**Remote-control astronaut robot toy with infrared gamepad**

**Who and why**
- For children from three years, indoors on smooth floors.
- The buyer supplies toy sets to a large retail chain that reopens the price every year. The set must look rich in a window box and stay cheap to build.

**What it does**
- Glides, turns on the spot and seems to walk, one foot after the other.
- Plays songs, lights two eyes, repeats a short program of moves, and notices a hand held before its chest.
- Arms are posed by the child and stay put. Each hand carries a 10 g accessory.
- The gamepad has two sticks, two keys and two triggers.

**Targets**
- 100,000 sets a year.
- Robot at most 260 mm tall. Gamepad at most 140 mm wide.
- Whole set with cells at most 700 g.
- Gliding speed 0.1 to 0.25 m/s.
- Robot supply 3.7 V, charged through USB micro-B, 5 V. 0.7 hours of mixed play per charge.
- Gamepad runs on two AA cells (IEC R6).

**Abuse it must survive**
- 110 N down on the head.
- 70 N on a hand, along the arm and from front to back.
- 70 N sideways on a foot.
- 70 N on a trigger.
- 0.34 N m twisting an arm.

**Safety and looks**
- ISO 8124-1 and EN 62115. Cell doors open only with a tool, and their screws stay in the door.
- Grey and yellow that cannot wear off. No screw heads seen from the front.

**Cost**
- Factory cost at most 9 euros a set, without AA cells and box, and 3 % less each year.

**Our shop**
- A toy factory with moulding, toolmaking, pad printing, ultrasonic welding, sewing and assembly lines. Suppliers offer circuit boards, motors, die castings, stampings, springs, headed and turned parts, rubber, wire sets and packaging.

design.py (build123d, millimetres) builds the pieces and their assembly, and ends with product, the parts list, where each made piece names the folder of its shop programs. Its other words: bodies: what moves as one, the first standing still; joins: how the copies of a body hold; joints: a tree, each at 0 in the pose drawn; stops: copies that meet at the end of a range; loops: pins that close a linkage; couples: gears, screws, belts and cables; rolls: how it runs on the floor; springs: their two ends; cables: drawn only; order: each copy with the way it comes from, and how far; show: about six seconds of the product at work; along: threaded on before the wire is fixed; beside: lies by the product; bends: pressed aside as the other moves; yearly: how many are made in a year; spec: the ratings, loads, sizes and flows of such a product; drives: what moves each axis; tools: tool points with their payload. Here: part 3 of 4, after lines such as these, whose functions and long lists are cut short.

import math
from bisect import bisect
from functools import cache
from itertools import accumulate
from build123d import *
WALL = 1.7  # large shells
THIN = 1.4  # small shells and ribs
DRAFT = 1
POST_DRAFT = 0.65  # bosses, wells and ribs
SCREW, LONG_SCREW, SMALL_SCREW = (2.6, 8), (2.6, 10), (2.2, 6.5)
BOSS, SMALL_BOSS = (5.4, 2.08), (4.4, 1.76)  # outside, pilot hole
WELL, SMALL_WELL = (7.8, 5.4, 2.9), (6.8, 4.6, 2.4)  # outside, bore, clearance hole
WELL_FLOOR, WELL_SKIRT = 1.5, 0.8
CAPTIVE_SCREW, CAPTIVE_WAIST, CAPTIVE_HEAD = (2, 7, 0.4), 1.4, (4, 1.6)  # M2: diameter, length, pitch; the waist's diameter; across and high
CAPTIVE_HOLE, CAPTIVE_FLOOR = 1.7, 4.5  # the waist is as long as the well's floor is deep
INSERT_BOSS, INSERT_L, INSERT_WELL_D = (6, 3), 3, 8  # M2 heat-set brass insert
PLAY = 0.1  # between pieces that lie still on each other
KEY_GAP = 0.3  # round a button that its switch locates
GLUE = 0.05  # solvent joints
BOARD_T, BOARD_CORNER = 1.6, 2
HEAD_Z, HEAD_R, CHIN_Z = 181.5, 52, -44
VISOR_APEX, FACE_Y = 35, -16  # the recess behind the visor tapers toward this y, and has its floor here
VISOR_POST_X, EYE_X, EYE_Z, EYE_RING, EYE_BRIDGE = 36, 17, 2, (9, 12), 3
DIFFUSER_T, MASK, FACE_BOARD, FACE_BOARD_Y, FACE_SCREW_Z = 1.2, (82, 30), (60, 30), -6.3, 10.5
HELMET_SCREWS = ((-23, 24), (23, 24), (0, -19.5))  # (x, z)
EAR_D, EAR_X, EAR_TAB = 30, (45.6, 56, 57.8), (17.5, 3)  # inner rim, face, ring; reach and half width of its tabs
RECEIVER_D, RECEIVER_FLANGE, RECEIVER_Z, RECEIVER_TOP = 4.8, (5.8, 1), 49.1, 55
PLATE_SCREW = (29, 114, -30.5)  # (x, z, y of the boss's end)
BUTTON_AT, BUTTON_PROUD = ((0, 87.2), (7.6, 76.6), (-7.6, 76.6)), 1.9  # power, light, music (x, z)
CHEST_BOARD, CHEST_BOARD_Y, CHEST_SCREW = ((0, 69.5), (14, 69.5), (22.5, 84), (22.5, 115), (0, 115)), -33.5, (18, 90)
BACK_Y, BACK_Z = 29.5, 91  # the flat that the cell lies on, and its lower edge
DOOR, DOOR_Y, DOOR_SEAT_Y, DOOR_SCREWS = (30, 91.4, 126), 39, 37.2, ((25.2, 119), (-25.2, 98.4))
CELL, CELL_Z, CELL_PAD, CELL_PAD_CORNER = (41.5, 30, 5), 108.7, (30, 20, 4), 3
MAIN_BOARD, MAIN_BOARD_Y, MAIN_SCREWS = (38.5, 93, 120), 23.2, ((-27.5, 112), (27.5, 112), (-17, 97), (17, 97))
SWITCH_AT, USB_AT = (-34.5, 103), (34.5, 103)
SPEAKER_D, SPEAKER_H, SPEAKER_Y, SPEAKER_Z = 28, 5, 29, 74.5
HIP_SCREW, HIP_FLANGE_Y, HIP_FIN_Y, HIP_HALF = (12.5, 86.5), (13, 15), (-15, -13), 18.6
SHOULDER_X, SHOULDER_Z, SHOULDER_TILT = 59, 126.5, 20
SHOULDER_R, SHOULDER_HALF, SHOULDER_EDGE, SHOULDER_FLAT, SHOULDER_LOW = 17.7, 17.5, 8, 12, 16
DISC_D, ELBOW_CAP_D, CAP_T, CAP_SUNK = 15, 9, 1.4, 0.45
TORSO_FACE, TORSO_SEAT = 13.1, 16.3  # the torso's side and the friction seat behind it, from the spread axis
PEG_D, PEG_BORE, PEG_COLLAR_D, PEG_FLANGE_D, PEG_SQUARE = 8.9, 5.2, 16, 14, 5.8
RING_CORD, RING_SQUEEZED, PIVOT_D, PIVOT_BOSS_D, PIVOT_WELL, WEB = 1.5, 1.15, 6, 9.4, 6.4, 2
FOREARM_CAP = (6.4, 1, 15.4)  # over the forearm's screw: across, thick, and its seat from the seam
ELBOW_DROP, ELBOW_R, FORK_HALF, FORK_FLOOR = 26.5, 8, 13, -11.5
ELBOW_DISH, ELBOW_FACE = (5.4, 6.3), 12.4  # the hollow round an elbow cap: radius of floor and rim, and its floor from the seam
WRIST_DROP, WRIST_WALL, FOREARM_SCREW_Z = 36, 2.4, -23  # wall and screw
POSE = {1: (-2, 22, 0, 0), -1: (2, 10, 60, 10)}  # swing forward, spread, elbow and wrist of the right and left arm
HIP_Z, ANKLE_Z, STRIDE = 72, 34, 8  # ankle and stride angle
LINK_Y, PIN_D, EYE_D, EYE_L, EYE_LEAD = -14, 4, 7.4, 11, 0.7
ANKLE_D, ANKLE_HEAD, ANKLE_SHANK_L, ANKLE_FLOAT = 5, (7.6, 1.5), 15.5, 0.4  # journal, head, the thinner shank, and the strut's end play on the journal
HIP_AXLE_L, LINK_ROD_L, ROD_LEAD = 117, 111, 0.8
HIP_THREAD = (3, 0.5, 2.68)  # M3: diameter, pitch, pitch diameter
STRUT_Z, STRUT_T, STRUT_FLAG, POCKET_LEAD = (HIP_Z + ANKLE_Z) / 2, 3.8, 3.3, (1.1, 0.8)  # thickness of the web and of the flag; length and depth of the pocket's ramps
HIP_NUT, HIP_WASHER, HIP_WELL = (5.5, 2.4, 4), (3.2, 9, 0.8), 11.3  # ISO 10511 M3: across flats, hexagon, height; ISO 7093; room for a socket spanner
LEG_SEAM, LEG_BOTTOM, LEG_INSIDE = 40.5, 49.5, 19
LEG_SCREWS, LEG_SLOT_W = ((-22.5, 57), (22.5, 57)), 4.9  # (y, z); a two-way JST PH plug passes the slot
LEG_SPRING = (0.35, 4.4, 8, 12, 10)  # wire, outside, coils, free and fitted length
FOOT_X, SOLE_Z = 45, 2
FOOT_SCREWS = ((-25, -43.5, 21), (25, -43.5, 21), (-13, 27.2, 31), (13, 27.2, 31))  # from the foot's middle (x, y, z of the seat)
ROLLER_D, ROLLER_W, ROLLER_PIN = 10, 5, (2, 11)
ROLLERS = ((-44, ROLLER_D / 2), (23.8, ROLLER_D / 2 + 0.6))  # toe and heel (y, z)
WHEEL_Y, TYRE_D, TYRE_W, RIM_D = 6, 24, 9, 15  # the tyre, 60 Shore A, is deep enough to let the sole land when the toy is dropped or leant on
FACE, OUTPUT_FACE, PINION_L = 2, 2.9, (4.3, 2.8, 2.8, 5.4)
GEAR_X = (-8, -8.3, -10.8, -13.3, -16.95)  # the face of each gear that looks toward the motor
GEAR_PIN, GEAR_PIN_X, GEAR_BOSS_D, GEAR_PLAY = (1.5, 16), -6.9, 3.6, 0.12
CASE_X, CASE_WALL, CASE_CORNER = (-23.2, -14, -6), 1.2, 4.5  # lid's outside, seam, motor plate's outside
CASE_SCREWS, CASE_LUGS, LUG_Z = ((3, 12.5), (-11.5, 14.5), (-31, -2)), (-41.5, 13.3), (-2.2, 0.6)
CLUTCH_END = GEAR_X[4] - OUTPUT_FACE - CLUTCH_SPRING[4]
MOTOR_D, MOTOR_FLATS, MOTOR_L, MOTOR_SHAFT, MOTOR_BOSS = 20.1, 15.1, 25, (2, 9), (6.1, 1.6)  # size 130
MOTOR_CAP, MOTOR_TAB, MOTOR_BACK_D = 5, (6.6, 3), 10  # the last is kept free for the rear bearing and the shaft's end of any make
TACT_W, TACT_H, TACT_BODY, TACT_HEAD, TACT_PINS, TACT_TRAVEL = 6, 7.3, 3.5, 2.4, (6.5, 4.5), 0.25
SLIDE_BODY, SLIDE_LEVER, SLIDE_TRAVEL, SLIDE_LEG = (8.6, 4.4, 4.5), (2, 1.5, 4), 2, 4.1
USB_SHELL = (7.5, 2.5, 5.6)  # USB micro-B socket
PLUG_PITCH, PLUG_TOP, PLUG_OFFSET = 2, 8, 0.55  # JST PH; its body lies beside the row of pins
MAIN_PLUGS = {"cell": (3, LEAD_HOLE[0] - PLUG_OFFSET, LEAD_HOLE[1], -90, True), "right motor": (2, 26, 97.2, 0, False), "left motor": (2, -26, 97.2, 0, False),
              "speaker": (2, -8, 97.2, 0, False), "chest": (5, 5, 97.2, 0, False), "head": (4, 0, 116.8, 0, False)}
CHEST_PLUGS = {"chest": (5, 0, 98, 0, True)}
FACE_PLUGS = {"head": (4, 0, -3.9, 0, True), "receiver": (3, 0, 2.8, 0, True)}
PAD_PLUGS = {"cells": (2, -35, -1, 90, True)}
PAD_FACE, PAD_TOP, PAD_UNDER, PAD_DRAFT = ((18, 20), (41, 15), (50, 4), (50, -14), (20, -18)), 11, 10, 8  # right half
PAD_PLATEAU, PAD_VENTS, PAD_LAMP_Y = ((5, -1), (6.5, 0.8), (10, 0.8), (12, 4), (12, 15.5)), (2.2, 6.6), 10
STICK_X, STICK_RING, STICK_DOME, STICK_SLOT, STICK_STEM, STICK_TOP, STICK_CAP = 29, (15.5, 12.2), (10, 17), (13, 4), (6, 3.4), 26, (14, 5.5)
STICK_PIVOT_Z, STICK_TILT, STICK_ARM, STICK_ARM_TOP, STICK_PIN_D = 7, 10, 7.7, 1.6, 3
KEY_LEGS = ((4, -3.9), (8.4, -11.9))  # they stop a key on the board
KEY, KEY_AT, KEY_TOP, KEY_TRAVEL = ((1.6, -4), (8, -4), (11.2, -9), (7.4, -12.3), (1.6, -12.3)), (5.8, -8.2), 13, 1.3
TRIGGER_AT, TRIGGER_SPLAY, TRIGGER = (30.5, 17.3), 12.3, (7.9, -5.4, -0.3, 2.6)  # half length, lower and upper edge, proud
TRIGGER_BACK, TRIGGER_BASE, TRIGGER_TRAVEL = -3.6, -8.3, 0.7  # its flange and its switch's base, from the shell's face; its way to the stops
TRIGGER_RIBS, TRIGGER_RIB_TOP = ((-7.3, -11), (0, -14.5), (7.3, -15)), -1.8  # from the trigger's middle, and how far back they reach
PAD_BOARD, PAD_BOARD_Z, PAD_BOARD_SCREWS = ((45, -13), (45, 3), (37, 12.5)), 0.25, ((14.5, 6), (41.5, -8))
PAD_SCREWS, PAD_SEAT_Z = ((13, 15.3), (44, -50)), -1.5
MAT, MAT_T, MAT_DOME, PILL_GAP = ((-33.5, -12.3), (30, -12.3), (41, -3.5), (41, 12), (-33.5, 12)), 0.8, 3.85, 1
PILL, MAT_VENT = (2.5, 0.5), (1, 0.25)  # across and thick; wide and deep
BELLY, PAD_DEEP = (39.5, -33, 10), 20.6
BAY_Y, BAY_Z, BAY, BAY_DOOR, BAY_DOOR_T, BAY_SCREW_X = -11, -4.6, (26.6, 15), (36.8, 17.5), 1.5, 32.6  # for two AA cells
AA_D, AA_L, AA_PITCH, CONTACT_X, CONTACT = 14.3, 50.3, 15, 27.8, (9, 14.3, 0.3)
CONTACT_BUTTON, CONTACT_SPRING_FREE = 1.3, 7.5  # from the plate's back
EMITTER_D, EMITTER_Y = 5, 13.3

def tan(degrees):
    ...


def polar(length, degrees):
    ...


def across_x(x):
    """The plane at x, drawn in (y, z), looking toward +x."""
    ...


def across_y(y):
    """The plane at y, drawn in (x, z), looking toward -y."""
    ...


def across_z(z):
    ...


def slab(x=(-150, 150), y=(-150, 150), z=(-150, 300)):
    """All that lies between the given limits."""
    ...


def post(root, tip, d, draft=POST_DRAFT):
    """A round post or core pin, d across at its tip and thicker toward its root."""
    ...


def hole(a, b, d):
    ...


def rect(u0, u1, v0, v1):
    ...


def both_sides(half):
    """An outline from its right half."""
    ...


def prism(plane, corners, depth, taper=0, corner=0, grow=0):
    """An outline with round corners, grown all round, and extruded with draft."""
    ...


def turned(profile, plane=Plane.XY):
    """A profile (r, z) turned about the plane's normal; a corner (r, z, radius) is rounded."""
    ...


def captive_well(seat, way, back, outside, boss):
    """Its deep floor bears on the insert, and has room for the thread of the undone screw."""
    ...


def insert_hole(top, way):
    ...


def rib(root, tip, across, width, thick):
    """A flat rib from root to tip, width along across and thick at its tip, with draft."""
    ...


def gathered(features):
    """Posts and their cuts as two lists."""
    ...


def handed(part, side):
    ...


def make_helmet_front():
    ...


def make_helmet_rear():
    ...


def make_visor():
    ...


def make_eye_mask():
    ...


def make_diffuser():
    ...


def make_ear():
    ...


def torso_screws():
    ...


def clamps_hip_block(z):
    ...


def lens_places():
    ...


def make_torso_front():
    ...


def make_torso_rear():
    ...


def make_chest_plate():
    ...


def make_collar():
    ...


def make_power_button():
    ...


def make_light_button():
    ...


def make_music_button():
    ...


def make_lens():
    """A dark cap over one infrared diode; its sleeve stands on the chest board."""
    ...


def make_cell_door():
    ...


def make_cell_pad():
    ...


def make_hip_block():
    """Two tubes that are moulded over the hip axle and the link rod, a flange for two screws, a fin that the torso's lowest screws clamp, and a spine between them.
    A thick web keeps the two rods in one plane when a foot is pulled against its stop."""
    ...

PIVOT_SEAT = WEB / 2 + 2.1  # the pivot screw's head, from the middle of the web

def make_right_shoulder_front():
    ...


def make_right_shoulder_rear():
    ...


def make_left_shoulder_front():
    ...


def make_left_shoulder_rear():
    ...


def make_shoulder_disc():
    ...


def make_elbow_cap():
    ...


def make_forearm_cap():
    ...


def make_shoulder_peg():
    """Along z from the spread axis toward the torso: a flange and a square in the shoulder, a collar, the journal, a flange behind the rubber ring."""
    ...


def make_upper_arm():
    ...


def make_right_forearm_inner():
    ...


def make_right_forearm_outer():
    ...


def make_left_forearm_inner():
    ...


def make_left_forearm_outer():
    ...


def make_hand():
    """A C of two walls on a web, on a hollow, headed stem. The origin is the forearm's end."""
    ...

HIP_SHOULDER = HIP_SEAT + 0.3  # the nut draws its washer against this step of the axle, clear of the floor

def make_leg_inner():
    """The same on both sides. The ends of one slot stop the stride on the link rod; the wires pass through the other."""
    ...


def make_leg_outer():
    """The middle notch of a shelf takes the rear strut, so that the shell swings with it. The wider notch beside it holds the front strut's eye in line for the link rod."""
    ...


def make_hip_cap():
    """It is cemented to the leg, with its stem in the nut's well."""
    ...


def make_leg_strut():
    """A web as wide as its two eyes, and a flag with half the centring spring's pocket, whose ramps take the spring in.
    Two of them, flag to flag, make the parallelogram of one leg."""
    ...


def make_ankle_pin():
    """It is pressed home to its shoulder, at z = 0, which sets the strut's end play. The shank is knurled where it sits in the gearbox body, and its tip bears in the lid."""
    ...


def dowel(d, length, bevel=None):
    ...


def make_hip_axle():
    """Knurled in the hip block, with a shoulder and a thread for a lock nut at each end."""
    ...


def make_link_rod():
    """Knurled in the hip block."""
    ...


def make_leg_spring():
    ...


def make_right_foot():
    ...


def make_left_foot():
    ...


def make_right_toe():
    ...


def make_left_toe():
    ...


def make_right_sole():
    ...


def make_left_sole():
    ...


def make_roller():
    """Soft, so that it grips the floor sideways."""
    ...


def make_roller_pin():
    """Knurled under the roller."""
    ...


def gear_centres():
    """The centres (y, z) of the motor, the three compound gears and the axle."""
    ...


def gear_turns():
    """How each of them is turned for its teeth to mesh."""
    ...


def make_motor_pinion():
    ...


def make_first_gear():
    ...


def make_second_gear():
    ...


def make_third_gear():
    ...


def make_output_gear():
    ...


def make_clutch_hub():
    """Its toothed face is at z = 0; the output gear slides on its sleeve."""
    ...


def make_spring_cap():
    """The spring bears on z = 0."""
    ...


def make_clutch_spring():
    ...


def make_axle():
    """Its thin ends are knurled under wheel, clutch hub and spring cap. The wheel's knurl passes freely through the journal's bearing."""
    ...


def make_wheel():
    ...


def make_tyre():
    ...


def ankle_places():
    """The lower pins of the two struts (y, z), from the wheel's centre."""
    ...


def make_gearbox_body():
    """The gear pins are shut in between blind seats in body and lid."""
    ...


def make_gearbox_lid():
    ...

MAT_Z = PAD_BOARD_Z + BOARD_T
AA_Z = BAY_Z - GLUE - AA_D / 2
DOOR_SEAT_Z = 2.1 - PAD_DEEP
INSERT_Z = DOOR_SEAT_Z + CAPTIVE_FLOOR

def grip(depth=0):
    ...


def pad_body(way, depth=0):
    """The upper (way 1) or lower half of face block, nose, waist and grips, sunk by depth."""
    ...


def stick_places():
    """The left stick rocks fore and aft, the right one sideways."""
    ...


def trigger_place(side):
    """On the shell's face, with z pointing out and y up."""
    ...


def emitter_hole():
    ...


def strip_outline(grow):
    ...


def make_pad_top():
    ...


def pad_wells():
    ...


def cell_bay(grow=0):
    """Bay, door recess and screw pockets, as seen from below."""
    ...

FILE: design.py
def contact_slots():
    """Each contact slides down behind two lips; the tabs of the single ones pass through the bay's floor."""
    (wide, _, thick), low, slots = CONTACT, BAY_DOOR_T - PAD_DEEP - 0.5, []
    for side, y, half in ((1, BAY_Y, (AA_PITCH + wide) / 2), (-1, BAY_Y - AA_PITCH / 2, wide / 2), (-1, BAY_Y + AA_PITCH / 2, wide / 2)):
        back, face, mouth = side * CONTACT_X, side * (CONTACT_X - thick - PLAY), side * (BAY[0] - 0.5)
        tee = ((back, y - half - GLUE), (back, y + half + GLUE), (face, y + half + GLUE), (face, y + half - 1), (mouth, y + half - 1), (mouth, y - half + 1), (face, y - half + 1), (face, y - half - GLUE))
        top = AA_Z + CONTACT[1] / 2
        slots.append(prism(across_z(low), tee, top - low, 0.55, grow=(top - low) * tan(0.55)))
        if side < 0:
            slots.append(slab(x=(back, face + 0.5), y=(y - 1.3, y + 1.3), z=(top - 0.5, 0)))
    return slots


def trigger_notches():
    half, low, _, _ = TRIGGER
    return [prism(across_z(-3.2), rect(-half - KEY_GAP, half + KEY_GAP, low - KEY_GAP, 4), 5, corner=1).moved(trigger_place(side)) for side in (-1, 1)]


def door_pilots():
    return [insert_hole((side * BAY_SCREW_X, BAY_Y, INSERT_Z), (0, 0, 1)) for side in (-1, 1)]


def trigger_ribs():
    """Behind the right trigger two ribs stop its ends, and the one between them backs its switch. Each has a lead-in."""
    ribs, top = [], TRIGGER_RIB_TOP
    for x, back in TRIGGER_RIBS:
        front = (TRIGGER_BACK - TRIGGER_TRAVEL if x else TRIGGER_BASE - GLUE) - 0.04
        lead = prism(across_x(x - 2), ((top - 0.7, front + 0.1), (top + 0.1, front + 0.1), (top + 0.1, front - 0.5)), 4)
        ribs.append(rib((x, -PAD_DEEP, (front + back) / 2), (x, top, (front + back) / 2), (0, 0, 1), front - back, THIN) - lead)
    return [stop.moved(trigger_place(1)) for stop in ribs]


def make_pad_bottom():
    wells, cuts = gathered(pad_wells())
    top, web = INSERT_Z + INSERT_L + 2.1, CONTACT_X + 2.2
    boss = post((BAY_SCREW_X, BAY_Y, INSERT_Z), (BAY_SCREW_X, BAY_Y, top), INSERT_BOSS[0]) + rib((web, BAY_Y, INSERT_Z), (web, BAY_Y, top), (0, 1, 0), 4.4, 2.6)
    posts = [handed(stiff, side) for stiff in (boss, *trigger_ribs()) for side in (-1, 1)]
    with BuildPart() as shell:
        add(pad_body(-1))
        add(pad_body(-1, WALL).cut(*cell_bay(THIN), *wells, *posts), mode=Mode.SUBTRACT)
        add([*cell_bay(), *contact_slots(), *cuts, *door_pilots(), *trigger_notches(), emitter_hole()], mode=Mode.SUBTRACT)
    return shell.part


def pad_door_wells():
    return [captive_well((side * BAY_SCREW_X, BAY_Y, DOOR_SEAT_Z), (0, 0, 1), 2.2, SMALL_WELL[0], None) for side in (-1, 1)]


def make_pad_door():
    x, y = BAY_DOOR
    wells, cuts = gathered(pad_door_wells())
    with BuildPart() as door:
        add(prism(across_z(BAY_DOOR_T - PAD_DEEP), rect(-x, x, BAY_Y - y, BAY_Y + y), -BAY_DOOR_T, DRAFT, 3))
        add([well & slab(z=(1 - PAD_DEEP, 0)) for well in wells])
        add(cuts, mode=Mode.SUBTRACT)
    return door.part


@cache
def grip_strip():
    with BuildPart() as strip:
        add(grip(-0.4) & strip_outline(0))
        add(grip(0.75 - GLUE), mode=Mode.SUBTRACT)
    return strip.part


def make_right_grip_strip():
    return grip_strip()


def make_left_grip_strip():
    return handed(grip_strip(), -1)


def make_stick():
    """It rocks about x. Its arms press the mat, its hub rolls on the board, and its crest hides the slot."""
    hub, reach, crest = STICK_PIVOT_Z - MAT_Z - GLUE, STICK_ARM + 1.8, STICK_DOME[1] - WALL - STICK_PIVOT_Z - 1
    with BuildPart() as stick:
        with BuildSketch(Plane.YZ):
            Circle(crest)
            Polygon((0, 0), polar(20, 40), polar(20, 140), align=None, mode=Mode.INTERSECT)
            Circle(hub)
        extrude(amount=1.5, both=True)
        add([prism(Plane.YZ, rect(-reach, reach, MAT_Z + MAT_DOME - PLAY - STICK_PIVOT_Z, STICK_ARM_TOP), side * 3, DRAFT) for side in (-1, 1)])
        add(turned([(0, -5.6), (STICK_PIN_D / 2, -5.6, 0.3), (STICK_PIN_D / 2, -3.8), (2.1, -3.8), (2.2, 0), (2.1, 3.8), (STICK_PIN_D / 2, 3.8), (STICK_PIN_D / 2, 5.6, 0.3), (0, 5.6)], Plane.YZ))
        with BuildSketch():
            SlotOverall(*STICK_STEM, rotation=90)
        extrude(amount=STICK_TOP - STICK_PIVOT_Z)
        chamfer(stick.faces().sort_by(Axis.Z)[-1].edges(), 0.3)
    return stick.part


def make_stick_cap():
    """The stick's end bears on z = 0."""
    r, low, (long, wide) = STICK_CAP[0] / 2, 1.8 - STICK_CAP[1], (size / 2 + GLUE / 2 for size in STICK_STEM)
    socket = rect(-wide, wide, -long, long)
    with BuildPart() as cap:
        add(turned([(0, 0), (r - 1.4, 0, 0.6), (r - 1.2, low), (r, low), (r - 0.2, 1.9, 2), (r - 3, 1.9), (0, 1.5)]))
        add(prism(Plane.XY, socket, low + 0.5, POST_DRAFT, wide + 1, 1.1))
        add(prism(Plane.XY, socket, low, -POST_DRAFT, wide - 0.05), mode=Mode.SUBTRACT)
    return cap.part


@cache
def pad_key():
    """Its flange lies under the shell, and its stem on the mat."""
    under, foot = PAD_TOP - WALL - 0.02, MAT_Z + MAT_DOME - PLAY
    with BuildPart() as key:
        add(prism(across_z(under), KEY, KEY_TOP - under, DRAFT, 0.9))
        fillet(key.faces().sort_by(Axis.Z)[-1].edges(), 0.6)
        add(prism(across_z(under), KEY, -1, 0, 1.6, 0.9))
        add(prism(across_z(under - 1), KEY, KEY_TOP - THIN - under + 1, DRAFT, 0.4, -1.1), mode=Mode.SUBTRACT)
        add([post((*KEY_AT, KEY_TOP - 1), (*KEY_AT, foot), 2.6), *(post((*at, under - 0.5), (*at, MAT_Z + KEY_TRAVEL), 1.2) for at in KEY_LEGS)])
    return key.part


def make_right_key():
    return pad_key()

def make_left_key():
    return handed(pad_key(), -1)


def make_trigger():
    """It sits on the square head of its switch, and a flange behind the wall keeps it from coming off."""
    (half, low, high, proud), back, head = TRIGGER, TRIGGER_BACK, TRIGGER_BASE + TACT_H
    outline, mid, square = rect(-half, half, low, high), PAD_BOARD_Z - TACT_W / 2, TACT_HEAD / 2 - 0.03
    with BuildPart() as trigger:
        add(prism(across_z(back), outline, proud - back, POST_DRAFT, 1.2))
        fillet(trigger.faces().sort_by(Axis.Z)[-1].edges(), 0.9)
        add(prism(across_z(back), rect(-half - 1.2, half + 1.2, low + 1, high - 1), 1, corner=0.5))
        add([prism(across_z(back), rect(side * 2.3, side * (half - 1.1), low + 1.1, high - 1.1), proud - THIN - back, DRAFT, 0.5) for side in (-1, 1)], mode=Mode.SUBTRACT)
        add([prism(across_z(back), rect(-square, square, mid - square, mid + square), head - back), post((0, mid, head - 1), (0, mid, proud - THIN), 1.6)], mode=Mode.SUBTRACT)
    return trigger.part


def mat_domes():
    """Forward, back, left, right, and the two keys."""
    return [(-STICK_X, STICK_ARM), (-STICK_X, -STICK_ARM), (STICK_X - STICK_ARM, 0), (STICK_X + STICK_ARM, 0), *both_sides([KEY_AT])]


def make_key_mat():
    """It is cured onto a carbon pill under each dome, which bridges two combs of the board. A channel lets the air out of each pair of domes."""
    (wide, deep), domes, stem = MAT_VENT, mat_domes(), PILL_GAP + PILL[1]
    dome = turned([(0, 0), (3.35, 0), (3.35, MAT_T), (2.05, 2.4), (1.8, MAT_DOME), (0, MAT_DOME)])
    under = turned([(0, 0), (2.85, 0), (1.55, 1.9), (1.4, stem), (0, stem)])
    with BuildPart() as mat:
        add(prism(Plane.XY, MAT, MAT_T, corner=3))
        add([dome.moved(Pos(at)) for at in domes])
        add([under.moved(Pos(at)) for at in domes], mode=Mode.SUBTRACT)
        with BuildSketch():
            for a, b in zip(domes[::2], domes[1::2]):
                SlotCenterPoint((Vector(a) + Vector(b)) / 2, b, wide)
        extrude(amount=deep, mode=Mode.SUBTRACT)
        add([prism(Plane.XY, rect(-2.1, 2.1, -3.4, 3.4), MAT_T, corner=0.6).moved(at) for at in stick_places()], mode=Mode.SUBTRACT)
        for places, d in ((PAD_BOARD_SCREWS[:1], SMALL_BOSS[0] + PLAY), (KEY_LEGS, 1.8), ([(0, PAD_LAMP_Y + 0.5)], 6)):
            add([hole((x, y, -1), (x, y, 2), d) for x, y in both_sides(places)], mode=Mode.SUBTRACT)
    return mat.part


def pill_places():
    return [Pos(x, y, PILL_GAP) for x, y in mat_domes()]


# ---------------------------------------------------------------- boards

def plug_place(ways, x, y, turn, under):
    return Pos(x, y, 0) * Rot(0, 0, turn) * Rot(180, 0, 0) if under else Pos(x, y, BOARD_T) * Rot(0, 0, turn)


def plug_pins(ways):
    return [((k - (ways - 1) / 2) * PLUG_PITCH, 0) for k in range(ways)]


def tact_pins():
    return [(u * TACT_PINS[0] / 2, v * TACT_PINS[1] / 2) for u in (-1, 1) for v in (-1, 1)]


def board(outline, screws, plugs, holes=()):
    """A bare board with its screw holes, and the holes (x, y, d) for the leads that stand in it."""
    leads = [(*tuple((plug_place(*plug) * Pos(pin)).position)[:2], 0.75) for plug in plugs.values() for pin in plug_pins(plug[0])]
    with BuildPart() as bare:
        with BuildSketch() as shape:
            Polygon(*outline, align=None)
            fillet(shape.vertices(), BOARD_CORNER)
            for x, y, d in (*((x, y, SMALL_WELL[2]) for x, y in screws), *leads, *holes):
                with Locations((x, y)):
                    Circle(d / 2, mode=Mode.SUBTRACT)
        extrude(amount=BOARD_T, dir=(0, 0, 1))
    return bare.part


def make_main_board():
    (half, z0, z1), (x, z) = MAIN_BOARD, SWITCH_AT
    switch = [(x, z + k * SLIDE_TRAVEL, 0.9) for k in (-1, 0, 1)] + [(x, z + k * SLIDE_LEG, 1.5) for k in (-1, 1)]
    return board(rect(-half, half, z0, z1), MAIN_SCREWS, MAIN_PLUGS, switch)


def make_chest_board():
    switches = [(x + u, z + v, 1) for x, z in BUTTON_AT for u, v in tact_pins()]
    return board(both_sides(CHEST_BOARD[1:-1]), both_sides([CHEST_SCREW]), CHEST_PLUGS, switches)


def make_face_board():
    x, y = FACE_BOARD[0] / 2, FACE_BOARD[1] / 2
    return board(rect(-x, x, -y, y), ((0, -FACE_SCREW_Z), (0, FACE_SCREW_Z)), FACE_PLUGS)


def make_pad_board():
    return board(both_sides(PAD_BOARD), both_sides(PAD_BOARD_SCREWS), PAD_PLUGS)


# ---------------------------------------------------------------- bought parts

UP = (Align.CENTER, Align.CENTER, Align.MIN)


def cross_recess(d, top):
    return [slab((-u / 2, u / 2), (-v / 2, v / 2), (top - d / 2, top + 1)) for u, v in ((d, d / 4), (d / 4, d))]


@cache
def make_screw(size):
    """A cross-recessed pan-head screw for plastics."""
    (d, length), r = size, size[0] / 2
    head, high = 0.95 * d, 0.83 * d
    with BuildPart() as screw:
        add(turned([(0, -length), (0.2 * r, -length), (r, 0.8 * d - length), (r, 0), (head, 0), (head, 0.58 * high), (0.67 * head, high), (0, high)]))
        add(cross_recess(d, high), mode=Mode.SUBTRACT)
    return screw.part


def make_captive_screw():
    (d, length, _), waist, (head, high) = CAPTIVE_SCREW, CAPTIVE_WAIST / 2, CAPTIVE_HEAD
    with BuildPart() as screw:
        add(turned([(0, -length), (waist, -length), (d / 2, 0.3 - length), (d / 2, -CAPTIVE_FLOOR), (waist, -CAPTIVE_FLOOR), (waist, 0), (head / 2, 0), (head / 2, high, 0.8), (0, high)]))
        add(cross_recess(d, high), mode=Mode.SUBTRACT)
    return screw.part


def plain_ring(inside, outside, z0, z1):
    with BuildPart() as part:
        add(turned(rect(inside / 2, outside / 2, z0, z1)))
    return part.part


def make_insert():
    return plain_ring(CAPTIVE_SCREW[0], INSERT_BOSS[1], -INSERT_L, 0)


def make_hip_washer():
    inside, outside, thick = HIP_WASHER
    return plain_ring(inside, outside, 0, thick)


def make_pill():
    with BuildPart() as pill:
        Cylinder(PILL[0] / 2, PILL[1], align=UP)
    return pill.part


def make_lock_nut():
    (flats, hexagon, high), r = HIP_NUT, HIP_THREAD[0] / 2
    with BuildPart() as nut:
        with BuildSketch():
            RegularPolygon(flats / 2, 6, major_radius=False)
        extrude(amount=high)
        top = flats / 2 - 0.15
        add(turned([(r, 0), (flats / 2, 0), (flats / 2 + 0.5, 0.35), (flats / 2 + 0.5, hexagon - 0.35), (flats / 2, hexagon), (top, hexagon), (top, high - 0.4), (top - 0.4, high), (r, high)]), mode=Mode.INTERSECT)
    return nut.part


def make_o_ring(inside):
    with BuildPart() as o_ring:
        Torus((inside + RING_CORD) / 2, RING_CORD / 2)
    return o_ring.part


def make_motor():
    with BuildPart() as motor:
        for less, top, length in ((0, 0, MOTOR_L - MOTOR_CAP), (1, MOTOR_CAP - MOTOR_L, MOTOR_CAP)):
            with BuildSketch(across_z(top)):
                Circle((MOTOR_D - less) / 2)
                Rectangle(2 * MOTOR_D, MOTOR_FLATS - less, mode=Mode.INTERSECT)
            extrude(amount=-length)
        fillet(motor.faces().sort_by(Axis.Z)[-1].edges(), 0.9)
        add(hole((0, 0, -MOTOR_L - 1.5), (0, 0, MOTOR_BOSS[1]), MOTOR_BOSS[0]))
        add(hole((0, 0, -2.6), (0, 0, 3), MOTOR_SHAFT[0] + 0.04), mode=Mode.SUBTRACT)
        with Locations(*((x * MOTOR_TAB[0], 0, -MOTOR_L - MOTOR_TAB[1]) for x in (-1, 1))):
            Box(0.4, 2, MOTOR_TAB[1], align=UP)
    return motor.part


def make_motor_shaft():
    r, end = MOTOR_SHAFT[0] / 2, MOTOR_SHAFT[1]
    with BuildPart() as shaft:
        add(turned([(0, -2.5), (r, -2.5), (r, end - 0.2), (r - 0.2, end), (0, end)]))
    return shaft.part


def make_speaker():
    r = SPEAKER_D / 2
    with BuildPart() as speaker:
        add(turned([(0, -0.6), (4.9, -1.8), (9.2, -0.4), (r - 2, -0.4), (r - 2, 0), (r, 0), (r, -1.1), (11.7, -1.1), (11.4, -3.1), (6.75, -3.1), (6.75, -SPEAKER_H, 0.5), (0, -SPEAKER_H)]))
        with Locations((0, -9, -3.9)):
            Box(5.1, 3.6, 0.8, align=UP)  # terminals
    return speaker.part


def make_cell():
    long, wide, thick = CELL
    with BuildPart() as cell:
        with Locations((-2.25, 0, 0)):
            Box(long - 4.5, wide, thick, align=UP)
        fillet(cell.edges().filter_by(Axis.X), 0.3 * thick)
        with Locations((long / 2 - 2.25, 0, thick / 2)):
            Box(4.5, wide - 1.5, 3.6)  # protection board
    return cell.part


def make_slide_switch():
    long, wide, high = SLIDE_BODY
    with BuildPart() as body:
        Box(long, wide, high, align=UP)
        with Locations((0, 0, high)):
            Box(SLIDE_LEVER[0] + SLIDE_TRAVEL + 0.04, SLIDE_LEVER[1] + 0.2, 2, mode=Mode.SUBTRACT)
        with Locations(*((k * SLIDE_TRAVEL, 0, -3) for k in (-1, 0, 1))):
            Box(0.6, 0.4, 3, align=UP)
        with Locations(*((k * SLIDE_LEG, 0, -3) for k in (-1, 1))):
            Box(0.3, 1.1, 3, align=UP)
    return body.part


def make_slide_lever():
    with BuildPart() as lever:
        with Locations((-SLIDE_TRAVEL / 2, 0, SLIDE_BODY[2] - 0.95)):
            Box(*SLIDE_LEVER[:2], SLIDE_LEVER[2] + 0.95, align=UP)
    return lever.part


def tact_case():
    with BuildPart() as case:
        Box(TACT_W, TACT_W, TACT_BODY, align=UP)
        add(hole((0, 0, TACT_BODY - 0.82 - TACT_TRAVEL), (0, 0, 5), 3.7), mode=Mode.SUBTRACT)
    return case.part


def make_tact_switch():
    with BuildPart() as switch:
        add(tact_case())
        with Locations(*((x, y, -3) for x, y in tact_pins())):
            Box(0.6, 0.6, 4.3, align=UP)
    return switch.part


def make_tact_plunger():
    with BuildPart() as plunger:
        add(hole((0, 0, TACT_BODY - 0.8), (0, 0, TACT_BODY + 0.8), 3.5))
        with Locations((0, 0, TACT_BODY)):
            Box(TACT_HEAD, TACT_HEAD, TACT_H - TACT_BODY, align=UP)
    return plunger.part


def make_usb_socket():
    wide, thick, high = USB_SHELL
    outline = both_sides(((wide / 2 - 1, -thick / 2), (wide / 2, -0.2), (wide / 2, thick / 2)))
    with BuildPart() as socket:
        add(prism(Plane.XY, outline, high, corner=0.5))
        add(prism(across_z(high), outline, -3.5, corner=0.2, grow=-0.3), mode=Mode.SUBTRACT)
        with Locations((0, 0.3, 0)):
            Box(5, 0.6, high - 0.8, align=UP)
    return socket.part


@cache
def make_plug(ways):
    """A socket with its keyed plug in it."""
    long = PLUG_PITCH * ways
    with BuildPart() as plug:
        with Locations((0, -PLUG_OFFSET, 0)):
            Box(long + 1.9, 4.5, 6, align=UP)
            Box(long + 1, 3.6, PLUG_TOP, align=UP)
        with Locations((0, 1.7, 2)):
            Box(long - 2.6, 0.9, 4, align=UP, mode=Mode.SUBTRACT)  # key slot
        with Locations(*((x, y, -3) for x, y in plug_pins(ways))):
            Box(0.5, 0.5, 3, align=UP)
    return plug.part


def make_receiver():
    (flange, thick), r, top = RECEIVER_FLANGE, RECEIVER_D / 2, RECEIVER_TOP - RECEIVER_Z
    with BuildPart() as receiver:
        add(turned([(0, 0), (flange / 2, 0), (flange / 2, thick), (r, thick), (r, top, r - 0.05), (0, top)]))
        with Locations(*((0, 1.3 * k, -3) for k in (-1, 0, 1))):
            Box(0.5, 0.5, 3, align=UP)
    return receiver.part


def make_emitter():
    r = EMITTER_D / 2
    with BuildPart() as emitter:
        add(turned([(0, 0), (r + 0.4, 0), (r + 0.4, 1), (r, 1), (r, 8.6, r - 0.05), (0, 8.6)]))
        with Locations((-1.27, 0, -4), (1.27, 0, -4)):
            Box(0.5, 2 * PAD_BOARD_Z, 4, align=UP)
    return emitter.part


def make_aa_cell():
    r, shoulder = AA_D / 2, AA_L - 1.2
    with BuildPart() as cell:
        add(turned([(0, 0), (r, 0, 0.5), (r, shoulder, 0.5), (2.55, shoulder), (2.55, AA_L), (0, AA_L)]))
    return cell.part


def make_contact(*poles):
    """A plate with a button for each plus pole (1) and a conical spring, as the cell squeezes it, for each minus pole (-1); a single one has a solder tab."""
    (wide, high, thick), button = CONTACT, CONTACT_BUTTON
    reach = 2 * CONTACT_X - AA_L - button + 0.3  # it is CONTACT_SPRING_FREE long without a cell
    with BuildPart() as contact:
        Box(wide + AA_PITCH * (len(poles) - 1), high, thick, align=UP)
        for (x, _), pole in zip(plug_pins(len(poles)), poles):
            profile = [(0, 0), (2.6, 0), (1.8, button), (0, button)] if pole > 0 else [(2.8, 0), (3.3, 0), (2.3, reach), (1.8, reach)]
            add(turned(profile, Plane((x * AA_PITCH / PLUG_PITCH, 0, 0))))
        if len(poles) == 1:
            with Locations((0, high / 2, 0)):
                Box(2.2, 6, thick, align=UP)
    return contact.part


# ---------------------------------------------------------------- places

SIDES = (1, -1)  # right, left
X, Y, Z = Vector(1, 0, 0), Vector(0, 1, 0), Vector(0, 0, 1)
HEAD = Pos(0, 0, HEAD_Z)
MAIN_AT = across_y(MAIN_BOARD_Y).location
CHEST_AT = across_y(CHEST_BOARD_Y + BOARD_T).location
FACE_AT = Pos(0, 0, HEAD_Z + EYE_Z) * across_y(FACE_BOARD_Y + BOARD_T).location
SLIDE_AT = MAIN_AT * plug_place(3, *SWITCH_AT, 90, True)
SPEAKER_AT = Plane((0, SPEAKER_Y - GLUE, SPEAKER_Z), X, Y).location
TACT_AT = [CHEST_AT * Pos(x, z, BOARD_T) for x, z in BUTTON_AT]
PAD = Pos(165, -15, PAD_DEEP) * Rot(0, 0, 90)  # it lies beside the robot
PAD_BOARD_AT = PAD * Pos(0, 0, PAD_BOARD_Z)
STICKS = [PAD * at * Pos(0, 0, STICK_PIVOT_Z) for at in stick_places()]
TRIGGER_SWITCH = {side: PAD * trigger_place(side) * Pos(0, PAD_BOARD_Z - TACT_W / 2, TRIGGER_BASE) for side in SIDES}
AA_END = CONTACT_BUTTON - CONTACT_X + AA_L  # a cell's minus end, from the bay's middle
PLUGS = [(at * plug_place(*plug), plug[0]) for at, plugs in ((MAIN_AT, MAIN_PLUGS), (CHEST_AT, CHEST_PLUGS), (FACE_AT, FACE_PLUGS), (PAD_BOARD_AT, PAD_PLUGS)) for plug in plugs.values()]


def along(point, way):
    """A place at point whose z axis lies along way."""
    return Plane(point, z_dir=way).location


def turned_round(side):
    return Rot(0, 0, 90 - 90 * side)


def arm_frames(side):
    """The places of shoulder, upper arm, forearm and hand."""
    swing, spread, elbow, wrist = POSE[side]
    shoulder = Pos(side * SHOULDER_X, 0, SHOULDER_Z) * Rot(0, -side * SHOULDER_TILT, 0) * Rot(-swing, 0, 0)
    upper = shoulder * Rot(0, -side * spread, 0)
    fore = upper * Pos(0, 0, -ELBOW_DROP) * Rot(-elbow, 0, 0)
    return shoulder * turned_round(side), upper * turned_round(side), fore, fore * Pos(0, 0, -WRIST_DROP) * Rot(0, 0, wrist)


SHOULDER, UPPER, FORE, HAND = ({side: arm_frames(side)[k] for side in SIDES} for k in range(4))
BOX = {side: Pos(side * FOOT_X, WHEEL_Y, TYRE_D / 2) for side in SIDES}
RING_AT = WEB / 2 + RING_SQUEEZED / 2
ELBOW_CAP_AT = ELBOW_FACE - CAP_SUNK + GLUE


def on_shaft(side, k, x):
    """A place at x on shaft k of a foot's drive, looking away from the motor."""
    return BOX[side] * Plane((x, *gear_centres()[k]), (0, *polar(1, gear_turns()[k])), -X).location


def motor_place(side):
    return BOX[side] * Plane((CASE_X[2], *gear_centres()[0]), Y, -X).location


def strut_places(side):
    """The rear strut carries the leg's shells; the front one, turned round, is the parallel link."""
    return [Pos(side * FOOT_X, y, STRUT_Z) * turned_round(way) for y, way in ((0, 1), (LINK_Y, -1))]


def roller_places():
    return [along((side * FOOT_X, y, z), X) for side in SIDES for y, z in ROLLERS]


def contact_place(side, row):
    return PAD * Plane((side * CONTACT_X, BAY_Y + row * AA_PITCH / 2, AA_Z), -side * Y, -side * X).location


if __name__ == "__main__":
    screw, long_screw, small_screw = (make_screw(size) for size in (SCREW, LONG_SCREW, SMALL_SCREW))
    captive_screw, insert = make_captive_screw(), make_insert()
    small_ring, large_ring = make_o_ring(PIVOT_D), make_o_ring(round(PEG_D))
    assembly = Compound(children=[
        Pos() * make_torso_rear(),  # Torso rear-1
        Pos() * make_torso_front(),  # Torso front-1
        Pos() * make_chest_plate(),  # Chest plate-1
        Pos() * make_collar(),  # Collar-1
        Pos() * make_power_button(),  # Power button-1
        Pos() * make_light_button(),  # Light button-1
        Pos() * make_music_button(),  # Music button-1
        *[along((x, CHEST_BOARD_Y, z), -Y) * make_lens() for x, z in lens_places()],  # Lens
        Pos() * make_cell_door(),  # Cell door-1
        Plane((-2, DOOR_Y - WALL - CELL_PAD[2], CELL_Z), X, Y).location * make_cell_pad(),  # Cell pad-1
        Plane((0, BACK_Y, CELL_Z), X, Y).location * make_cell(),  # Cell-1
        SPEAKER_AT * make_speaker(),  # Speaker-1
        MAIN_AT * make_main_board(),  # Main board-1
        CHEST_AT * make_chest_board(),  # Chest board-1
        FACE_AT * make_face_board(),  # Face board-1
        SLIDE_AT * make_slide_switch(),  # Slide switch-1
        SLIDE_AT * make_slide_lever(),  # Slide switch lever-1
        MAIN_AT * plug_place(5, *USB_AT, 90, True) * make_usb_socket(),  # USB socket-1
        *[at * make_tact_switch() for at in TACT_AT],  # Tact switch
        *[at * make_tact_plunger() for at in TACT_AT],  # Tact plunger
        *[at * make_plug(2) for at, ways in PLUGS if ways == 2],  # Two-way plug
        *[at * make_plug(3) for at, ways in PLUGS if ways == 3],  # Three-way plug
        *[at * make_plug(4) for at, ways in PLUGS if ways == 4],  # Four-way plug
        *[at * make_plug(5) for at, ways in PLUGS if ways == 5],  # Five-way plug
        *[along(at, Y) * screw for at in torso_screws() if not clamps_hip_block(at[2])],  # Torso screw
        *[along(at, Y) * long_screw for at in torso_screws() if clamps_hip_block(at[2])],  # Crotch screw
        *[along((side * HIP_SCREW[0], HIP_FLANGE_Y[0], HIP_SCREW[1]), -Y) * screw for side in SIDES],  # Hip screw
        *[along((side * PLATE_SCREW[0], PLATE_SCREW[2] + WELL_FLOOR, PLATE_SCREW[1]), Y) * small_screw for side in SIDES],  # Plate screw
        *[along((side * CHEST_SCREW[0], CHEST_BOARD_Y + BOARD_T, CHEST_SCREW[1]), Y) * small_screw for side in SIDES],  # Chest board screw
        *[along((x, MAIN_BOARD_Y - BOARD_T, z), -Y) * small_screw for x, z in MAIN_SCREWS],  # Main board screw
        *[along((x, DOOR_SEAT_Y, z), Y) * captive_screw for x, z in DOOR_SCREWS],  # Door screw
        *[along((x, DOOR_SEAT_Y - CAPTIVE_FLOOR, z), Y) * insert for x, z in DOOR_SCREWS],  # Door insert

        HEAD * make_helmet_front(),  # Helmet front-1
        HEAD * make_helmet_rear(),  # Helmet rear-1
        HEAD * make_visor(),  # Visor-1
        HEAD * Pos(0, 0, EYE_Z) * across_y(FACE_Y).location * make_diffuser(),  # Diffuser-1
        HEAD * Pos(0, 0, EYE_Z) * across_y(FACE_Y - DIFFUSER_T).location * make_eye_mask(),  # Eye mask-1
        *[HEAD * Plane((side * EAR_X[0], 0, 0), Y, side * X).location * make_ear() for side in SIDES],  # Ear
        HEAD * Pos(0, 0, RECEIVER_Z) * make_receiver(),  # Infrared receiver-1
        *[HEAD * along((x, WELL_FLOOR, z), Y) * screw for x, z in HELMET_SCREWS],  # Helmet screw
        *[HEAD * along((side * VISOR_POST_X, FACE_Y + WALL, EYE_Z), Y) * long_screw for side in SIDES],  # Visor screw
        *[FACE_AT * along((0, side * FACE_SCREW_Z, 0), -Z) * small_screw for side in SIDES],  # Face board screw

        *[SHOULDER[side] * Rot(0, -90, 0) * make_shoulder_peg() for side in SIDES],  # Shoulder peg
        SHOULDER[1] * make_right_shoulder_front(),  # Right shoulder front-1
        SHOULDER[1] * make_right_shoulder_rear(),  # Right shoulder rear-1
        SHOULDER[-1] * make_left_shoulder_front(),  # Left shoulder front-1
        SHOULDER[-1] * make_left_shoulder_rear(),  # Left shoulder rear-1
        *[SHOULDER[side] * along(-Y * side * way * (SHOULDER_HALF - CAP_SUNK + GLUE), -Y * side * way) * make_shoulder_disc() for side in SIDES for way in SIDES],  # Shoulder disc
        *[SHOULDER[side] * along(Y * side * PIVOT_SEAT, Y * side) * screw for side in SIDES],  # Shoulder screw
        *[SHOULDER[side] * along(-X * (TORSO_SEAT + RING_SQUEEZED / 2), X) * large_ring for side in SIDES],  # Swing ring
        *[SHOULDER[side] * along(-Y * side * RING_AT, Y) * small_ring for side in SIDES],  # Spread ring
        *[UPPER[side] * make_upper_arm() for side in SIDES],  # Upper arm
        FORE[1] * make_right_forearm_outer(),  # Right forearm outer-1
        FORE[1] * make_right_forearm_inner(),  # Right forearm inner-1
        FORE[-1] * make_left_forearm_outer(),  # Left forearm outer-1
        FORE[-1] * make_left_forearm_inner(),  # Left forearm inner-1
        *[FORE[side] * along(X * side * way * ELBOW_CAP_AT, X * side * way) * make_elbow_cap() for side in SIDES for way in SIDES],  # Elbow cap
        *[FORE[side] * along((-side * (FOREARM_CAP[2] + GLUE), 0, FOREARM_SCREW_Z), -X * side) * make_forearm_cap() for side in SIDES],  # Forearm cap
        *[FORE[side] * along(-X * side * PIVOT_SEAT, -X * side) * screw for side in SIDES],  # Elbow screw
        *[FORE[side] * along((-side * WELL_FLOOR, 0, FOREARM_SCREW_Z), -X * side) * small_screw for side in SIDES],  # Forearm screw
        *[FORE[side] * along(X * side * RING_AT, X) * small_ring for side in SIDES],  # Elbow ring
        *[HAND[side] * make_hand() for side in SIDES],  # Hand
        *[HAND[side] * Pos(0, 0, WRIST_WALL + RING_SQUEEZED / 2) * large_ring for side in SIDES],  # Wrist ring

        Pos() * make_hip_block(),  # Hip block-1
        along((-LINK_ROD_L / 2, LINK_Y, HIP_Z), X) * make_link_rod(),  # Link rod-1
        along((-HIP_AXLE_L / 2, 0, HIP_Z), X) * make_hip_axle(),  # Hip axle-1
        *[along((side * HIP_SHOULDER, 0, HIP_Z), X * side) * make_hip_washer() for side in SIDES],  # Hip washer
        *[along((side * (HIP_SHOULDER + HIP_WASHER[2]), 0, HIP_Z), X * side) * make_lock_nut() for side in SIDES],  # Hip nut
        *[turned_round(side) * make_leg_inner() for side in SIDES],  # Leg inner
        *[turned_round(side) * make_leg_outer() for side in SIDES],  # Leg outer
        *[turned_round(side) * make_hip_cap() for side in SIDES],  # Hip cap
        *[along((side * (LEG_SEAM - WELL_FLOOR), y, z), -X * side) * screw for side in SIDES for y, z in LEG_SCREWS],  # Leg screw
        *[at * make_leg_strut() for side in SIDES for at in strut_places(side)],  # Leg strut
        *[Pos(side * FOOT_X, LINK_Y / 2, STRUT_Z - LEG_SPRING[4] / 2) * make_leg_spring() for side in SIDES],  # Leg spring
        *[BOX[side] * along((-(EYE_L + ANKLE_FLOAT) / 2, y, z), X) * make_ankle_pin() for side in SIDES for y, z in ankle_places()],  # Ankle pin

        Pos() * make_right_foot(),  # Right foot-1
        Pos() * make_left_foot(),  # Left foot-1
        Pos() * make_right_toe(),  # Right toe-1
        Pos() * make_left_toe(),  # Left toe-1
        Pos() * make_right_sole(),  # Right sole-1
        Pos() * make_left_sole(),  # Left sole-1
        *[along((side * (FOOT_X + x), y, z), -Z) * screw for side in SIDES for x, y, z in FOOT_SCREWS],  # Sole screw
        *[at * make_roller() for at in roller_places()],  # Roller
        *[at * Pos(0, 0, -ROLLER_PIN[1] / 2) * make_roller_pin() for at in roller_places()],  # Roller pin
        *[BOX[side] * make_gearbox_body() for side in SIDES],  # Gearbox body
        *[BOX[side] * make_gearbox_lid() for side in SIDES],  # Gearbox lid
        *[BOX[side] * along((CASE_X[1] - WELL_FLOOR, y, z), -X) * small_screw for side in SIDES for y, z in CASE_SCREWS],  # Gearbox screw
        *[BOX[side] * Pos(CASE_X[1], y, LUG_Z[1]) * screw for side in SIDES for y in CASE_LUGS],  # Lug screw
        *[motor_place(side) * make_motor() for side in SIDES],  # Motor
        *[motor_place(side) * make_motor_shaft() for side in SIDES],  # Motor shaft
        *[on_shaft(side, 0, GEAR_X[0]) * make_motor_pinion() for side in SIDES],  # Motor pinion
        *[on_shaft(side, k, GEAR_PIN_X) * dowel(*GEAR_PIN) for side in SIDES for k in (1, 2, 3)],  # Gear pin
        *[on_shaft(side, 1, GEAR_X[1]) * make_first_gear() for side in SIDES],  # First gear
        *[on_shaft(side, 2, GEAR_X[2]) * make_second_gear() for side in SIDES],  # Second gear
        *[on_shaft(side, 3, GEAR_X[3]) * make_third_gear() for side in SIDES],  # Third gear
        *[on_shaft(side, 4, GEAR_X[4]) * make_output_gear() for side in SIDES],  # Output gear
        *[on_shaft(side, 4, GEAR_X[4]) * make_clutch_hub() for side in SIDES],  # Clutch hub
        *[on_shaft(side, 4, GEAR_X[4] - OUTPUT_FACE) * make_clutch_spring() for side in SIDES],  # Clutch spring
        *[on_shaft(side, 4, CLUTCH_END) * make_spring_cap() for side in SIDES],  # Spring cap
        *[BOX[side] * along((0, 0, 0), X) * make_axle() for side in SIDES],  # Axle
        *[BOX[side] * along((0, 0, 0), X) * make_wheel() for side in SIDES],  # Wheel
        *[BOX[side] * along((0, 0, 0), X) * make_tyre() for side in SIDES],  # Tyre

        PAD * make_pad_top(),  # Pad top-1
        PAD * make_pad_bottom(),  # Pad bottom-1
        PAD * make_pad_door(),  # Pad door-1
        PAD * make_right_grip_strip(),  # Right grip strip-1
        PAD * make_left_grip_strip(),  # Left grip strip-1
        PAD * make_right_key(),  # Right key-1
        PAD * make_left_key(),  # Left key-1
        *[at * make_stick() for at in STICKS[::-1]],  # Stick

        *[at * Pos(0, 0, STICK_TOP - STICK_PIVOT_Z) * make_stick_cap() for at in STICKS[::-1]],  # Stick cap
        *[PAD * trigger_place(side) * make_trigger() for side in SIDES],  # Trigger
        *[TRIGGER_SWITCH[side] * tact_case() for side in SIDES],  # Trigger switch
        *[TRIGGER_SWITCH[side] * make_tact_plunger() for side in SIDES],  # Trigger plunger
        PAD * Pos(0, 0, MAT_Z) * make_key_mat(),  # Key mat-1
        *[PAD * Pos(0, 0, MAT_Z) * at * make_pill() for at in pill_places()],  # Contact pill
        PAD_BOARD_AT * make_pad_board(),  # Pad board-1
        PAD * Plane((0, EMITTER_Y, 0), X, Y).location * make_emitter(),  # Infrared LED-1
        contact_place(1, 0) * make_contact(-1, 1),  # Bridge contact-1
        contact_place(-1, 1) * make_contact(1),  # Plus contact-1
        contact_place(-1, -1) * make_contact(-1),  # Minus contact-1
        *[PAD * along((row * AA_END, BAY_Y + row * AA_PITCH / 2, AA_Z), -row * X) * make_aa_cell() for row in SIDES],  # AA cell
        *[PAD * along((x, y, PAD_BOARD_Z), -Z) * small_screw for x, y in both_sides(PAD_BOARD_SCREWS)],  # Pad board screw
        *[PAD * along((x, y, PAD_SEAT_Z), -Z) * small_screw for x, y in both_sides(PAD_SCREWS)],  # Pad screw
        *[PAD * along((side * BAY_SCREW_X, BAY_Y, DOOR_SEAT_Z), -Z) * captive_screw for side in SIDES],  # Pad door screw
        *[PAD * along((side * BAY_SCREW_X, BAY_Y, INSERT_Z), -Z) * insert for side in SIDES],  # Pad door insert
    ])

GREY, YELLOW, DARK, WHITE = "#6c6d76 plastic", "#f6b40e plastic", "#2b2b30 plastic", "#ecebe2 plastic"
POM, STEEL, BOLT_STEEL = "acetal (POM)", "cold-heading steel C10C", "bolt steel 23MnB4"
HANDS = ((1, 1, "right"), (2, -1, "left"))  # copy, side, word
HALF_STEP = (HIP_Z - ANKLE_Z) * math.sin(math.radians(STRIDE))


def made(material, finish, *names):
    return {name: {"folder": name.lower().replace(" ", "_"), "material": material, "finish": finish} for name in names}


def bought(what, *names, **more):
    return {name: {"bought": what, **more} for name in names}


def copies(name, n=1, each=1):
    """The copies of a piece on side n."""
    return [f"{name}-{(n - 1) * each + k + 1}" for k in range(each)]


def on_side(n, *names):
    return [f"{name}-{n}" for name in names]


def point(place, at=(0, 0, 0)):
    return [round(v, 3) for v in (place * Pos(at)).position]


def heading(place, way):
    return [round(v, 5) for v in (place * Pos(way)).position - place.position]


def put(what, way=None, travel=30):
    return {"put": [what] if isinstance(what, str) else what, **({"from": list(way), "travel": travel} if way else {})}


def screwed_through(name, seats, way):
    """The steps that drive a door's captive screws through its holes."""
    return [{**put(copy, way, 12), "lead": CAPTIVE_SCREW[2], "at": list(at)} for copy, at in zip(copies(name, 1, 2), seats)]


def group(name, *steps):
    return {"group": name, "steps": list(steps)}


def hinge(name, on, at, axis=(1, 0, 0), **more):
    return {"name": name, "type": "hinge", "on": on, "moves": name, "at": list(at), "axis": list(axis), **more}


def slide(name, on, place, way, travel, **more):
    return {"name": name, "type": "slide", "on": on, "moves": name, "at": point(place), "axis": heading(place, way), "range": [0, travel], **more}


def wire(d, colour, first, last, *stations):
    """A wire through stations (body, point), which leaves along first and arrives along last."""
    spots = [Vector(at) for _, at in stations]
    ways = [first, *((b - a).normalized() + (c - b).normalized() for a, b, c in zip(spots, spots[1:], spots[2:])), last]
    return {"d": d, "finish": f"{colour} pvc", "through": [[body, [round(v, 2) for v in at], [round(v, 3) for v in Vector(way).normalized()]] for (body, _), at, way in zip(stations, spots, ways)]}


def plug_top(board_at, plug, k):
    return point(board_at * plug_place(*plug), (plug_pins(plug[0])[k][0], -PLUG_OFFSET, PLUG_TOP))


def in_torso(*spots):
    return [("torso", spot) for spot in spots]


COLOURS = ("red", "black", "yellow", "blue", "white")
BUTTONS = ("power", "light", "music")
GEARS = ("motor", "first gear", "second gear", "third gear", "wheel")
MESHES = ("Motor pinion", "First gear", "Second gear", "Third gear", "Output gear")
bodies, joins, joints, stops, loops, couples, springs, drives, cables, groups = {"torso": []}, [], [], [], [], [], [], [], [], []
